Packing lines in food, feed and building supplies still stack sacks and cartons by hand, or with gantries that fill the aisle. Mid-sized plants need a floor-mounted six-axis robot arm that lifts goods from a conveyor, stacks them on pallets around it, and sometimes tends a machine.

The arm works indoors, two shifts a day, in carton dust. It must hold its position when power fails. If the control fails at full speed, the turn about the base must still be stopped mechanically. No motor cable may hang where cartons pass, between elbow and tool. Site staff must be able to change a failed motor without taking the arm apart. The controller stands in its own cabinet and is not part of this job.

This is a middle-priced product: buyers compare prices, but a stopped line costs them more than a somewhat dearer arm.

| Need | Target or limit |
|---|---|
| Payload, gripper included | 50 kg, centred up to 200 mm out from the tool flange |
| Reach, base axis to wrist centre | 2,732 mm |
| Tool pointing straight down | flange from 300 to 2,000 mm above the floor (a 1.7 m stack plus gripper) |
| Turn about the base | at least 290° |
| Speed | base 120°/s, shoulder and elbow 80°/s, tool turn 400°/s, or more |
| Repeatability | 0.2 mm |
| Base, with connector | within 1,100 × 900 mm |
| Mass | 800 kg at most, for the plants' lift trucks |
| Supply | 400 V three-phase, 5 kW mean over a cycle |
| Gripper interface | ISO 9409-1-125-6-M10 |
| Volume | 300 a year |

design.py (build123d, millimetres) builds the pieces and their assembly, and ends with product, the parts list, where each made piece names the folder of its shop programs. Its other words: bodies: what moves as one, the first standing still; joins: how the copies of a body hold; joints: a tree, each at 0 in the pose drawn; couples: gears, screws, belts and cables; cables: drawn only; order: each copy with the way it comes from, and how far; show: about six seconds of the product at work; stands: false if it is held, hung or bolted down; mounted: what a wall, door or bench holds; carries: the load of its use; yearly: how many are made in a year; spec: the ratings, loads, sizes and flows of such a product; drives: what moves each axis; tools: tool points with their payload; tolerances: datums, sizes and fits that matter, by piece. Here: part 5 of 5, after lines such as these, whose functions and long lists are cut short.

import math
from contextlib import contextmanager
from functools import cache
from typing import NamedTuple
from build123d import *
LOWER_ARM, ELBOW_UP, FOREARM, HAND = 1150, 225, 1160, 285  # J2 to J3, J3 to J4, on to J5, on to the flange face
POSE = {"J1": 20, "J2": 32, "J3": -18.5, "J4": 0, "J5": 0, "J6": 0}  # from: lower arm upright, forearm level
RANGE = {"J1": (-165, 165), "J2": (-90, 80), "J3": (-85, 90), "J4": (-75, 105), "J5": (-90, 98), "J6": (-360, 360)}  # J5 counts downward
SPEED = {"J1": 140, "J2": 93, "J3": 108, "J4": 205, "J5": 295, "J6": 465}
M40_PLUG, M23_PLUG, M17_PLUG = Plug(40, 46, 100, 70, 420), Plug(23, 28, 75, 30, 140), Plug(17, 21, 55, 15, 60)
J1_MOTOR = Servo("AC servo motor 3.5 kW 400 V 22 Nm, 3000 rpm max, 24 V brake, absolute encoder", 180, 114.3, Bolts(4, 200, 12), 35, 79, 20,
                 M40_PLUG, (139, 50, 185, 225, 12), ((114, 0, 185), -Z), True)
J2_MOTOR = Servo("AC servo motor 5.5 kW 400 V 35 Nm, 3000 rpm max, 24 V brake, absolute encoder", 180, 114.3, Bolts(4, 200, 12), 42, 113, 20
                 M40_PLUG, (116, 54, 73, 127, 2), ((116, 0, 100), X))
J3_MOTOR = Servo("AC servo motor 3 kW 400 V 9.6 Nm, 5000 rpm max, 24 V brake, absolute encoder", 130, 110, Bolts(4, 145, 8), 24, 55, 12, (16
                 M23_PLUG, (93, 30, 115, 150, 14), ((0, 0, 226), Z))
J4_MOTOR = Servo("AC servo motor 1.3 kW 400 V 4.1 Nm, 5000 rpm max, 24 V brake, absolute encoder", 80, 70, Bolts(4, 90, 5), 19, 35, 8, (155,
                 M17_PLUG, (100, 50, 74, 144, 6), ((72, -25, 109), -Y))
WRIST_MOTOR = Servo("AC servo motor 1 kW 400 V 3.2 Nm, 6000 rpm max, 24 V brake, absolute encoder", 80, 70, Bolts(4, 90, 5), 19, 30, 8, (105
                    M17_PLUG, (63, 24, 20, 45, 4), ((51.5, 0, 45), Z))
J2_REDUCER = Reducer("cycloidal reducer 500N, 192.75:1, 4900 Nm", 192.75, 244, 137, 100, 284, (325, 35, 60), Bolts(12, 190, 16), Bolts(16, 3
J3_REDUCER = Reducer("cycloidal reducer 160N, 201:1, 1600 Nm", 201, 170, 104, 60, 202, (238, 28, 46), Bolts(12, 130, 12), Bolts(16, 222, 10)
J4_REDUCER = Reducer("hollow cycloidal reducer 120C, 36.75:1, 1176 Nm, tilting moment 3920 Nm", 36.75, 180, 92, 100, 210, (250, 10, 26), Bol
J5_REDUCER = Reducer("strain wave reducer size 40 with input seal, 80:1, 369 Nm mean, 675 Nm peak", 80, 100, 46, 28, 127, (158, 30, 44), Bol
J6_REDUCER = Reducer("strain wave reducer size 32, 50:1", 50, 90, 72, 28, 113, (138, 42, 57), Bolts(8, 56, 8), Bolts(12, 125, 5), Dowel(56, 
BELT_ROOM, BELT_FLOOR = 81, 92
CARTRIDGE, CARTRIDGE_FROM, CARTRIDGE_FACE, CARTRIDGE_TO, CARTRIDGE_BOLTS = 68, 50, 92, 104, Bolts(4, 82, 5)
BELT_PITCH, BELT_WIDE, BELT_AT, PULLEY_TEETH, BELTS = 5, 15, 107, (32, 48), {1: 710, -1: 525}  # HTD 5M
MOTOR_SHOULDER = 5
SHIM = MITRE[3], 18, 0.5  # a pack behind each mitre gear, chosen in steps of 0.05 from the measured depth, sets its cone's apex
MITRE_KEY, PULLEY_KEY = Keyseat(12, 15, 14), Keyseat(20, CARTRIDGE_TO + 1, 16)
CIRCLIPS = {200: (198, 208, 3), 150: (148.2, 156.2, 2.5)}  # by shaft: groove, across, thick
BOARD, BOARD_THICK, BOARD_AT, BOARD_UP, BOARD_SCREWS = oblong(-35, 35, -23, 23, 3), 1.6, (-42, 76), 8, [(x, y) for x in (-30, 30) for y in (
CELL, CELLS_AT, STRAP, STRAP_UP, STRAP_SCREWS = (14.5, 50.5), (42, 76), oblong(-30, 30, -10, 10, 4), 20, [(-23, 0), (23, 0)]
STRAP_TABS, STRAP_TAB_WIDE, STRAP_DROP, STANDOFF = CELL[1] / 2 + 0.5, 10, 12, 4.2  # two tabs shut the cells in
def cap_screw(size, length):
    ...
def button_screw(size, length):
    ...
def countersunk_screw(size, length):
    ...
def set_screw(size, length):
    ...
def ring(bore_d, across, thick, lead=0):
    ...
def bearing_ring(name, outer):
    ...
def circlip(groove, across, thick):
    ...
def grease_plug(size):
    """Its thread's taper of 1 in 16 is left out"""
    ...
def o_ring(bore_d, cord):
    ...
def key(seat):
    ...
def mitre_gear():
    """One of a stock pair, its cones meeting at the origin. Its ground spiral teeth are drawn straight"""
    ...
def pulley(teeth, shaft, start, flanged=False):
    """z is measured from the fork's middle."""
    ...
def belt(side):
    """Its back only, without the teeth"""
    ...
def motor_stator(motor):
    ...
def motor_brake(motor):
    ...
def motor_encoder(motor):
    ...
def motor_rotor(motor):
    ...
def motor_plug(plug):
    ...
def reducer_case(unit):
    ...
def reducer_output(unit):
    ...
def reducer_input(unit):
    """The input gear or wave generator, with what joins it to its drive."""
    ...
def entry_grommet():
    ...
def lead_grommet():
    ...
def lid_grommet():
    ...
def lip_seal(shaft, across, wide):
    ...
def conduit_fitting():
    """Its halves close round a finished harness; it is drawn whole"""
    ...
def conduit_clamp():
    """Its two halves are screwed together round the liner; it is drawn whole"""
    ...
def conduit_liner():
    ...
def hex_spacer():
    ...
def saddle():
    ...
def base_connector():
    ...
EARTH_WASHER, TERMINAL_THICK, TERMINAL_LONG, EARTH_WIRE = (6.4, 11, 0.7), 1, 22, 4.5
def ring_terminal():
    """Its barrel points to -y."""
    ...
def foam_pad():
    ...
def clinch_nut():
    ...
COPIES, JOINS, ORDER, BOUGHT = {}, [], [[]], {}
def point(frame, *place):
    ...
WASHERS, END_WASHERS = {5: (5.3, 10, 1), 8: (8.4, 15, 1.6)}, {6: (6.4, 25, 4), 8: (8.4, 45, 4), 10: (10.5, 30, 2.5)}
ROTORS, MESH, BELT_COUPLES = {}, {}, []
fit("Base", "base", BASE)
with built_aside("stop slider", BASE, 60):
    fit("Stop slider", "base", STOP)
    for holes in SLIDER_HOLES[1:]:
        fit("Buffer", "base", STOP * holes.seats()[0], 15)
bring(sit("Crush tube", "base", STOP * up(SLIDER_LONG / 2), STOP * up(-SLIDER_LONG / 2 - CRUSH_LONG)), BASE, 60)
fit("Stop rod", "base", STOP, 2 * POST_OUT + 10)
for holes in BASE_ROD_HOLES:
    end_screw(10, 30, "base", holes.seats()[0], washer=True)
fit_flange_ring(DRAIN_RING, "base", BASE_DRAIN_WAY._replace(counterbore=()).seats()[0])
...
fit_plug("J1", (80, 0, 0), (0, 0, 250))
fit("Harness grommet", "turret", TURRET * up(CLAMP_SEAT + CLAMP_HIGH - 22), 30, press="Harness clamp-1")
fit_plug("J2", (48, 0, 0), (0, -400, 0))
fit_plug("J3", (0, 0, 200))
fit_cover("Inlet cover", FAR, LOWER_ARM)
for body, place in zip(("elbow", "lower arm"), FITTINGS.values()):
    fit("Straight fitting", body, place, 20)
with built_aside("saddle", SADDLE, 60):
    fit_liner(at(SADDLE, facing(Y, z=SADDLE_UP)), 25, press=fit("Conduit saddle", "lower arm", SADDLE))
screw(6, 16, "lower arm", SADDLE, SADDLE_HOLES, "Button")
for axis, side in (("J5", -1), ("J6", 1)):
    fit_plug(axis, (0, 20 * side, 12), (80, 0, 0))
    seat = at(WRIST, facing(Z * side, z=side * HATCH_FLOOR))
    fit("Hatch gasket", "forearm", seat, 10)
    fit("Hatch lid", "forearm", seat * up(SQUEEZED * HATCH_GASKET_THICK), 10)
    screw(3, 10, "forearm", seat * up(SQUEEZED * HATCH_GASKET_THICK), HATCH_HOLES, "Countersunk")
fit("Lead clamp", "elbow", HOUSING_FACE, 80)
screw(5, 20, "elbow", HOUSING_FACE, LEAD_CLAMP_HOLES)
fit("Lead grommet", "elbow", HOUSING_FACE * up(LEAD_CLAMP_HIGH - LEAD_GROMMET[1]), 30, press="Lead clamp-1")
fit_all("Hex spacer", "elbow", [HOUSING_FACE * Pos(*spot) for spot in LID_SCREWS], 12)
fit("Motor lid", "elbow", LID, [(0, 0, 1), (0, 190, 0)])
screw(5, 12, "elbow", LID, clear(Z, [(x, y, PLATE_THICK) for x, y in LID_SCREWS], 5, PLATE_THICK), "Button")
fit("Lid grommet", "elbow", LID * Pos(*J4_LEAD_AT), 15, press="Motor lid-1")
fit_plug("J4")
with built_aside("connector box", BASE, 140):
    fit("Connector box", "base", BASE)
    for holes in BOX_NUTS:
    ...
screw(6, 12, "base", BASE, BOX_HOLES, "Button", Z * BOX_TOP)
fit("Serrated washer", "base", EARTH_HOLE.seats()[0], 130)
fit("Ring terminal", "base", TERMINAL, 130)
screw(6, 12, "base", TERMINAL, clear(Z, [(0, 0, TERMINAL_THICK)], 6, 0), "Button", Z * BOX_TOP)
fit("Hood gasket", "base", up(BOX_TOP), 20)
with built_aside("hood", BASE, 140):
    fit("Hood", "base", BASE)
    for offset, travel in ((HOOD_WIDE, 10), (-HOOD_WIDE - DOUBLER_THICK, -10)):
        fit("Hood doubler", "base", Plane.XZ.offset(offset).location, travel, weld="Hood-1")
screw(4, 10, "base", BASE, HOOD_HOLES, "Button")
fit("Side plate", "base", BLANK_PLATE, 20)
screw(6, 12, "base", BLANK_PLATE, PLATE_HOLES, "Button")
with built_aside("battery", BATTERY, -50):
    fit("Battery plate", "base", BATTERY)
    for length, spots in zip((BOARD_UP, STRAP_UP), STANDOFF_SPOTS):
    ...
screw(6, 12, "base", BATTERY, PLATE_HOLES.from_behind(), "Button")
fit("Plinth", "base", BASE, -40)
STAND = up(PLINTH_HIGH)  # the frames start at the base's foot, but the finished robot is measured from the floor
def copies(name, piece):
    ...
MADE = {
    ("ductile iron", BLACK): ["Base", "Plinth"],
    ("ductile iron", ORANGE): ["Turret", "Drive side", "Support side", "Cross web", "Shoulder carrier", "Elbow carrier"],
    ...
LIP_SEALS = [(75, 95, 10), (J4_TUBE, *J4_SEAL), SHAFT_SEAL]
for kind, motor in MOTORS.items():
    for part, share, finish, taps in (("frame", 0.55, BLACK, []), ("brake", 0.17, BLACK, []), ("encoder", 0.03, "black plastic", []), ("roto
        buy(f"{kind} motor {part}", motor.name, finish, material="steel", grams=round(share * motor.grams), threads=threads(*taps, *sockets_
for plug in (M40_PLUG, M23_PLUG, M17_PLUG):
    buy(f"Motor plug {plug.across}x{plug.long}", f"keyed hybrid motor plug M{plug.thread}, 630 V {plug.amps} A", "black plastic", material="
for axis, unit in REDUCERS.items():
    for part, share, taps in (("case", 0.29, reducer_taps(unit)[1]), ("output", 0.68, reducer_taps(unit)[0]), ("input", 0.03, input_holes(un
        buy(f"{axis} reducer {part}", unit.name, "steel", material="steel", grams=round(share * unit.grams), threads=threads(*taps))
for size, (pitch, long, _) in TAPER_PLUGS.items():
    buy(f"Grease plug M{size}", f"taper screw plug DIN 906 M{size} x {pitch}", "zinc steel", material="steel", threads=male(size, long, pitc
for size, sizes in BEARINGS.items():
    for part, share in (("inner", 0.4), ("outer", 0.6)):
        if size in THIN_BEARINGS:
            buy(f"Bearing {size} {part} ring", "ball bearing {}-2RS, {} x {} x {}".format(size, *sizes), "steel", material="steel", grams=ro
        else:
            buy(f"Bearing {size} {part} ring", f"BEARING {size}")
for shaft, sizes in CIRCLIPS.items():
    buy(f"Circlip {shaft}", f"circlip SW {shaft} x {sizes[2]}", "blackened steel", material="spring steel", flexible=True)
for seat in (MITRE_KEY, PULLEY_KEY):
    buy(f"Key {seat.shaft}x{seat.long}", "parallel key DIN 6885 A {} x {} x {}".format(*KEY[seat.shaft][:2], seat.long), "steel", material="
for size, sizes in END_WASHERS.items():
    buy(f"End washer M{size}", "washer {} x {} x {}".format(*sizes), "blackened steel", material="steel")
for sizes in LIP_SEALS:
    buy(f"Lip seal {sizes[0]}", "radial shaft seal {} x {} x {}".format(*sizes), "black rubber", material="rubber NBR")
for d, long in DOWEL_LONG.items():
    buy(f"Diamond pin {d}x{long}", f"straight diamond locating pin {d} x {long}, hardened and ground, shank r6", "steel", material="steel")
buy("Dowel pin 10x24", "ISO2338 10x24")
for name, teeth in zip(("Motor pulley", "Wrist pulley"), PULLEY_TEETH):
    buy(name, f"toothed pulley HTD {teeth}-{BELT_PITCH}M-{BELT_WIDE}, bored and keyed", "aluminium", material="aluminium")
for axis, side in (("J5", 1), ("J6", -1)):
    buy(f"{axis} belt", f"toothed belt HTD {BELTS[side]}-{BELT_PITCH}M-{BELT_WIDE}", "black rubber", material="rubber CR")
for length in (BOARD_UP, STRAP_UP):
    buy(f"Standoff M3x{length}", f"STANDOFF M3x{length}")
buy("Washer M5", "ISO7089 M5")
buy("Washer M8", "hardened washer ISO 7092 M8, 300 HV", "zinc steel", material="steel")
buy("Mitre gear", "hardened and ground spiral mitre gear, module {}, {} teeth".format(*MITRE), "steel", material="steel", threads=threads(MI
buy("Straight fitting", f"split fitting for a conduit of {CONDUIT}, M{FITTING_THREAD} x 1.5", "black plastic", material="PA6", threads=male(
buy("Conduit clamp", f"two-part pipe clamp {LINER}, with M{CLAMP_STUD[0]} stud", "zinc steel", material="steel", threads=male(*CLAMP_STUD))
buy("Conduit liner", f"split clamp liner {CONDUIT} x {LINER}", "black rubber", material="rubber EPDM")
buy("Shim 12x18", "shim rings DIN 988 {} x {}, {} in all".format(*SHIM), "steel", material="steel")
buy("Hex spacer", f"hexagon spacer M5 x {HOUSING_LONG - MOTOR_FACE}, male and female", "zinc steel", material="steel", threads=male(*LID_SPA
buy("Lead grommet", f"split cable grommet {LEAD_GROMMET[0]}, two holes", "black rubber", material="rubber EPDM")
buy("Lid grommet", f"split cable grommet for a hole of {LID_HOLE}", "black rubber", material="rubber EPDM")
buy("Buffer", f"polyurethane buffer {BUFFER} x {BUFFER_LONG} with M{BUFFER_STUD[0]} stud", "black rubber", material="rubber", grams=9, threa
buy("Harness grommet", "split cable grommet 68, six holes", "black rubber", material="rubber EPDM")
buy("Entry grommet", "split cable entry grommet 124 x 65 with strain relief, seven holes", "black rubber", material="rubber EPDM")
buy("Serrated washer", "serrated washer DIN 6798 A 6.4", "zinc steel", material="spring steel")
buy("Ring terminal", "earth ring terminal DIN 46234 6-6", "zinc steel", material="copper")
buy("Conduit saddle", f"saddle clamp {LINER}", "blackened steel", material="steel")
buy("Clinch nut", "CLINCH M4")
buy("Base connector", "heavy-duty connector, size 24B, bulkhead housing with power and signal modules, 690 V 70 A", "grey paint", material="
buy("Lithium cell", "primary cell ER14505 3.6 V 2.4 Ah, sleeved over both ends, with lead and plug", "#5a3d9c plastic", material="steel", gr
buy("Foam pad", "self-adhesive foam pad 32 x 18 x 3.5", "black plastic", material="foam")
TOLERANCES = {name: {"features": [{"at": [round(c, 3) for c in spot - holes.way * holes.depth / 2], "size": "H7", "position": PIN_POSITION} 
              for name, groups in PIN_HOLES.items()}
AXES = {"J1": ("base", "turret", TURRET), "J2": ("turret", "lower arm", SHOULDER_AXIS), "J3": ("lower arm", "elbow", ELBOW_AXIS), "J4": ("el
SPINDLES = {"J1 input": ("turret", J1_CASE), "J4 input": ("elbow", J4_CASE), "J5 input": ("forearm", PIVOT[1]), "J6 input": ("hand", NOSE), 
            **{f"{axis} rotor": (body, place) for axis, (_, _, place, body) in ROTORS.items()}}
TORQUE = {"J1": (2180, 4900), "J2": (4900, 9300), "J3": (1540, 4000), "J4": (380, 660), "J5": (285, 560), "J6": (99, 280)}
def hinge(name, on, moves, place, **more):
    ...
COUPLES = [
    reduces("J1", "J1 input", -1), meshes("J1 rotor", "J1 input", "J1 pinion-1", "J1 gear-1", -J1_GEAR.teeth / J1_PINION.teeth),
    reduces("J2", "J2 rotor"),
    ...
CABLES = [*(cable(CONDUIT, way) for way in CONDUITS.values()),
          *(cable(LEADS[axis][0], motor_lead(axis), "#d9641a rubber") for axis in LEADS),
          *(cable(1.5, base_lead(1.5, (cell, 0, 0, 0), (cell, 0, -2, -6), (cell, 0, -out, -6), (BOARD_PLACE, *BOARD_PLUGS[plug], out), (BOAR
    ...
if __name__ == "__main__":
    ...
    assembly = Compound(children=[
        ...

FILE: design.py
        *copies("J1 motor encoder", motor_encoder(J1_MOTOR)),  # J1 motor encoder
        *copies("J1 motor rotor", motor_rotor(J1_MOTOR)),  # J1 motor rotor
        *copies("Motor plug 46x100", motor_plug(M40_PLUG)),  # Motor plug 46x100
        *copies("End washer M8", ring(*END_WASHERS[8])),  # End washer M8
        *copies("J2 reducer case", reducer_case(J2_REDUCER)),  # J2 reducer case
        *copies("J2 reducer output", reducer_output(J2_REDUCER)),  # J2 reducer output
        *copies("J2 reducer input", reducer_input(J2_REDUCER)),  # J2 reducer input
        *copies("O-ring 279x3", o_ring(279, 3)),  # O-ring 279x3
        *copies("O-ring 245x2", o_ring(245, 2)),  # O-ring 245x2
        *copies("J3 reducer case", reducer_case(J3_REDUCER)),  # J3 reducer case
        *copies("J3 reducer output", reducer_output(J3_REDUCER)),  # J3 reducer output
        *copies("J3 reducer input", reducer_input(J3_REDUCER)),  # J3 reducer input
        *copies("O-ring 197x3", o_ring(197, 3)),  # O-ring 197x3
        *copies("O-ring 171x2", o_ring(171, 2)),  # O-ring 171x2
        *copies("O-ring 110x1.5", o_ring(110, 1.5)),  # O-ring 110x1.5
        *copies("Conduit clamp", conduit_clamp()),  # Conduit clamp
        *copies("Conduit liner", conduit_liner()),  # Conduit liner
        *copies("J2 motor frame", motor_stator(J2_MOTOR)),  # J2 motor frame
        *copies("J2 motor brake", motor_brake(J2_MOTOR)),  # J2 motor brake
        *copies("J2 motor encoder", motor_encoder(J2_MOTOR)),  # J2 motor encoder
        *copies("J2 motor rotor", motor_rotor(J2_MOTOR)),  # J2 motor rotor
        *copies("Grease plug M30", grease_plug(30)),  # Grease plug M30
        *copies("J3 motor frame", motor_stator(J3_MOTOR)),  # J3 motor frame
        *copies("J3 motor brake", motor_brake(J3_MOTOR)),  # J3 motor brake
        *copies("J3 motor encoder", motor_encoder(J3_MOTOR)),  # J3 motor encoder
        *copies("J3 motor rotor", motor_rotor(J3_MOTOR)),  # J3 motor rotor
        *copies("Motor plug 28x75", motor_plug(M23_PLUG)),  # Motor plug 28x75
        *copies("Bearing 61840 inner ring", bearing_ring("61840", outer=False)),  # Bearing 61840 inner ring
        *copies("Bearing 61840 outer ring", bearing_ring("61840", outer=True)),  # Bearing 61840 outer ring
        *copies("Circlip 200", circlip(*CIRCLIPS[200])),  # Circlip 200
        *copies("Bearing 61830 inner ring", bearing_ring("61830", outer=False)),  # Bearing 61830 inner ring
        *copies("Bearing 61830 outer ring", bearing_ring("61830", outer=True)),  # Bearing 61830 outer ring
        *copies("Circlip 150", circlip(*CIRCLIPS[150])),  # Circlip 150
        *copies("Conduit saddle", saddle()),  # Conduit saddle
        *copies("J4 reducer case", reducer_case(J4_REDUCER)),  # J4 reducer case
        *copies("J4 reducer output", reducer_output(J4_REDUCER)),  # J4 reducer output
        *copies("J4 reducer input", reducer_input(J4_REDUCER)),  # J4 reducer input
        *copies("O-ring 205x3", o_ring(205, 3)),  # O-ring 205x3
        *copies("Bearing 61810 inner ring", bearing_ring("61810", outer=False)),  # Bearing 61810 inner ring
        *copies("Bearing 61810 outer ring", bearing_ring("61810", outer=True)),  # Bearing 61810 outer ring
        *copies("O-ring 214x1.5", o_ring(214, 1.5)),  # O-ring 214x1.5
        *copies("O-ring 55x3", o_ring(55, 3)),  # O-ring 55x3
        *copies("Lip seal 40", lip_seal(*LIP_SEALS[1])),  # Lip seal 40
        *copies("O-ring 70x1.5", o_ring(70, 1.5)),  # O-ring 70x1.5
        *copies("J4 motor frame", motor_stator(J4_MOTOR)),  # J4 motor frame
        *copies("J4 motor brake", motor_brake(J4_MOTOR)),  # J4 motor brake
        *copies("J4 motor encoder", motor_encoder(J4_MOTOR)),  # J4 motor encoder
        *copies("J4 motor rotor", motor_rotor(J4_MOTOR)),  # J4 motor rotor
        *copies("Motor plug 21x55", motor_plug(M17_PLUG)),  # Motor plug 21x55
        *copies("End washer M6", ring(*END_WASHERS[6])),  # End washer M6
        *copies("Straight fitting", conduit_fitting()),  # Straight fitting
        *copies("Lead grommet", lead_grommet()),  # Lead grommet
        *copies("Hex spacer", hex_spacer()),  # Hex spacer
        *copies("Lid grommet", lid_grommet()),  # Lid grommet
        *copies("O-ring 86x3", o_ring(86, 3)),  # O-ring 86x3
        *copies("J5 reducer case", reducer_case(J5_REDUCER)),  # J5 reducer case
        *copies("J5 reducer output", reducer_output(J5_REDUCER)),  # J5 reducer output
        *copies("J5 reducer input", reducer_input(J5_REDUCER)),  # J5 reducer input
        *copies("O-ring 122x3", o_ring(122, 3)),  # O-ring 122x3
        *copies("Washer M8", ring(*WASHERS[8])),  # Washer M8
        *copies("Bearing 6005 inner ring", bearing_ring("6005", outer=False)),  # Bearing 6005 inner ring
        *copies("Bearing 6005 outer ring", bearing_ring("6005", outer=True)),  # Bearing 6005 outer ring
        *copies("Lip seal 32", lip_seal(*LIP_SEALS[2])),  # Lip seal 32
        *copies("Shim 12x18", ring(*SHIM)),  # Shim 12x18
        *copies("Key 12x14", key(MITRE_KEY)),  # Key 12x14
        *copies("Mitre gear", mitre_gear()),  # Mitre gear
        *copies("Key 20x16", key(PULLEY_KEY)),  # Key 20x16
        *copies("Bearing 61820 inner ring", bearing_ring("61820", outer=False)),  # Bearing 61820 inner ring
        *copies("Bearing 61820 outer ring", bearing_ring("61820", outer=True)),  # Bearing 61820 outer ring
        *copies("J6 reducer case", reducer_case(J6_REDUCER)),  # J6 reducer case
        *copies("J6 reducer output", reducer_output(J6_REDUCER)),  # J6 reducer output
        *copies("J6 reducer input", reducer_input(J6_REDUCER)),  # J6 reducer input
        *copies("O-ring 108x3", o_ring(108, 3)),  # O-ring 108x3
        *copies("Grease plug M18", grease_plug(18)),  # Grease plug M18
        *copies("Wrist motor frame", motor_stator(WRIST_MOTOR)),  # Wrist motor frame
        *copies("Wrist motor brake", motor_brake(WRIST_MOTOR)),  # Wrist motor brake
        *copies("Wrist motor encoder", motor_encoder(WRIST_MOTOR)),  # Wrist motor encoder
        *copies("Wrist motor rotor", motor_rotor(WRIST_MOTOR)),  # Wrist motor rotor
        *copies("Motor pulley", pulley(PULLEY_TEETH[0], WRIST_MOTOR.shaft, BELT_FLOOR + MOTOR_SHOULDER, flanged=True)),  # Motor pulley
        *copies("Wrist pulley", pulley(PULLEY_TEETH[1], PULLEY_KEY.shaft, CARTRIDGE_TO)),  # Wrist pulley
        *copies("J5 belt", belt(1)),  # J5 belt
        *copies("Washer M5", ring(*WASHERS[5])),  # Washer M5
        *copies("J6 belt", belt(-1)),  # J6 belt
        *copies("Clinch nut", clinch_nut()),  # Clinch nut
        *copies("Entry grommet", entry_grommet()),  # Entry grommet
        *copies("Base connector", base_connector()),  # Base connector
        *copies("Serrated washer", ring(*EARTH_WASHER)),  # Serrated washer
        *copies("Ring terminal", ring_terminal()),  # Ring terminal
        *copies("Standoff M3x8", ring(3, STANDOFF, BOARD_UP)),  # Standoff M3x8
        *copies("Standoff M3x20", ring(3, STANDOFF, STRAP_UP)),  # Standoff M3x20
        *copies("Lithium cell", ring(0, *CELL, 0.5)),  # Lithium cell
        *copies("Foam pad", foam_pad()),  # Foam pad
        *copies("Button screw M3x8", button_screw(3, 8)),  # Button screw M3x8
        *copies("Button screw M4x10", button_screw(4, 10)),  # Button screw M4x10
        *copies("Button screw M5x12", button_screw(5, 12)),  # Button screw M5x12
        *copies("Button screw M6x12", button_screw(6, 12)),  # Button screw M6x12
        *copies("Button screw M6x16", button_screw(6, 16)),  # Button screw M6x16
        *copies("Cap screw M5x16", cap_screw(5, 16)),  # Cap screw M5x16
        *copies("Cap screw M5x20", cap_screw(5, 20)),  # Cap screw M5x20
        *copies("Cap screw M5x25", cap_screw(5, 25)),  # Cap screw M5x25
        *copies("Cap screw M5x45", cap_screw(5, 45)),  # Cap screw M5x45
        *copies("Cap screw M6x16", cap_screw(6, 16)),  # Cap screw M6x16
        *copies("Cap screw M6x20", cap_screw(6, 20)),  # Cap screw M6x20
        *copies("Cap screw M6x25", cap_screw(6, 25)),  # Cap screw M6x25
        *copies("Cap screw M6x30", cap_screw(6, 30)),  # Cap screw M6x30
        *copies("Cap screw M6x35", cap_screw(6, 35)),  # Cap screw M6x35
        *copies("Cap screw M6x60", cap_screw(6, 60)),  # Cap screw M6x60
        *copies("Cap screw M8x25", cap_screw(8, 25)),  # Cap screw M8x25
        *copies("Cap screw M8x30", cap_screw(8, 30)),  # Cap screw M8x30
        *copies("Cap screw M8x35", cap_screw(8, 35)),  # Cap screw M8x35
        *copies("Cap screw M8x55", cap_screw(8, 55)),  # Cap screw M8x55
        *copies("Cap screw M10x30", cap_screw(10, 30)),  # Cap screw M10x30
        *copies("Cap screw M10x40", cap_screw(10, 40)),  # Cap screw M10x40
        *copies("Cap screw M12x40", cap_screw(12, 40)),  # Cap screw M12x40
        *copies("Cap screw M12x45", cap_screw(12, 45)),  # Cap screw M12x45
        *copies("Cap screw M12x50", cap_screw(12, 50)),  # Cap screw M12x50
        *copies("Cap screw M16x50", cap_screw(16, 50)),  # Cap screw M16x50
        *copies("Cap screw M16x60", cap_screw(16, 60)),  # Cap screw M16x60
        *copies("Countersunk screw M3x10", countersunk_screw(3, 10)),  # Countersunk screw M3x10
        *copies("Countersunk screw M4x16", countersunk_screw(4, 16)),  # Countersunk screw M4x16
        *copies("Countersunk screw M5x12", countersunk_screw(5, 12)),  # Countersunk screw M5x12
        *copies("Set screw M4x6", set_screw(4, 6)),  # Set screw M4x6
        *copies("Set screw M6x12", set_screw(6, 12)),  # Set screw M6x12
    ])

product = {
    "name": "Six-axis palletizing robot, 50 kg",
    "yearly": 300,
    "pieces": {**{name: {"folder": name.lower().replace(" ", "_"), "material": material, "finish": finish} for (material, finish), names in MADE.items() for name in names}, **BOUGHT},
    "bodies": {body: [f"{name}-{k + 1}" for name, places in COPIES.items() for k, (on, _) in enumerate(places) if on == body] for body in ["base", *(moves for _, moves, _ in AXES.values()), *SPINDLES]},
    "joins": JOINS,
    "tolerances": TOLERANCES,
    "joints": [hinge(axis, *AXES[axis], range=[limit - POSE[axis] for limit in RANGE[axis]]) for axis in AXES] + [hinge(body, on, body, place) for body, (on, place) in SPINDLES.items()],
    "couples": COUPLES,
    "drives": [{"joint": axis, "by": list(ROTORS[axis][:2]), "rated": rated, "peak": peak, "speed": SPEED[axis], "brake": True, **({"with": "J5"} if axis == "J6" else {})} for axis, (rated, peak) in TORQUE.items()],
    "tools": [{"on": "Tool flange-1", "at": point(STAND * NOSE, 0, 0, HAND), "payload_kg": 50}],
    "carries": [{"on": ["Tool flange-1"], "newtons": 490}],
    "cables": CABLES,
    "order": ORDER[0],
    "show": [{"move": {"J1": -50, "J2": -62, "J3": 12.5, "J5": 54}, "seconds": 1.3},
             {"move": {"J2": -37, "J3": 5.5, "J5": 72}, "seconds": 0.6},
             {"move": {"J1": 70, "J6": 360}, "seconds": 1.3},
             {"move": {"J2": -72, "J3": 31.5, "J5": 63}, "seconds": 0.8},
             {"move": {"J1": 30, "J2": -25, "J3": 20, "J4": 90, "J5": 45}, "seconds": 1},
             {"move": {"J1": 0, "J2": 0, "J3": 0, "J4": 0, "J5": 0, "J6": 0}, "seconds": 1.2}],
    "stands": False,
    "mounted": ["Base-1", "Plinth-1"],
    "spec": {"grams": 796000, "volts": 400, "watts": 5000, "mates": [["Tool flange-1", "PCD 125"]]},
}
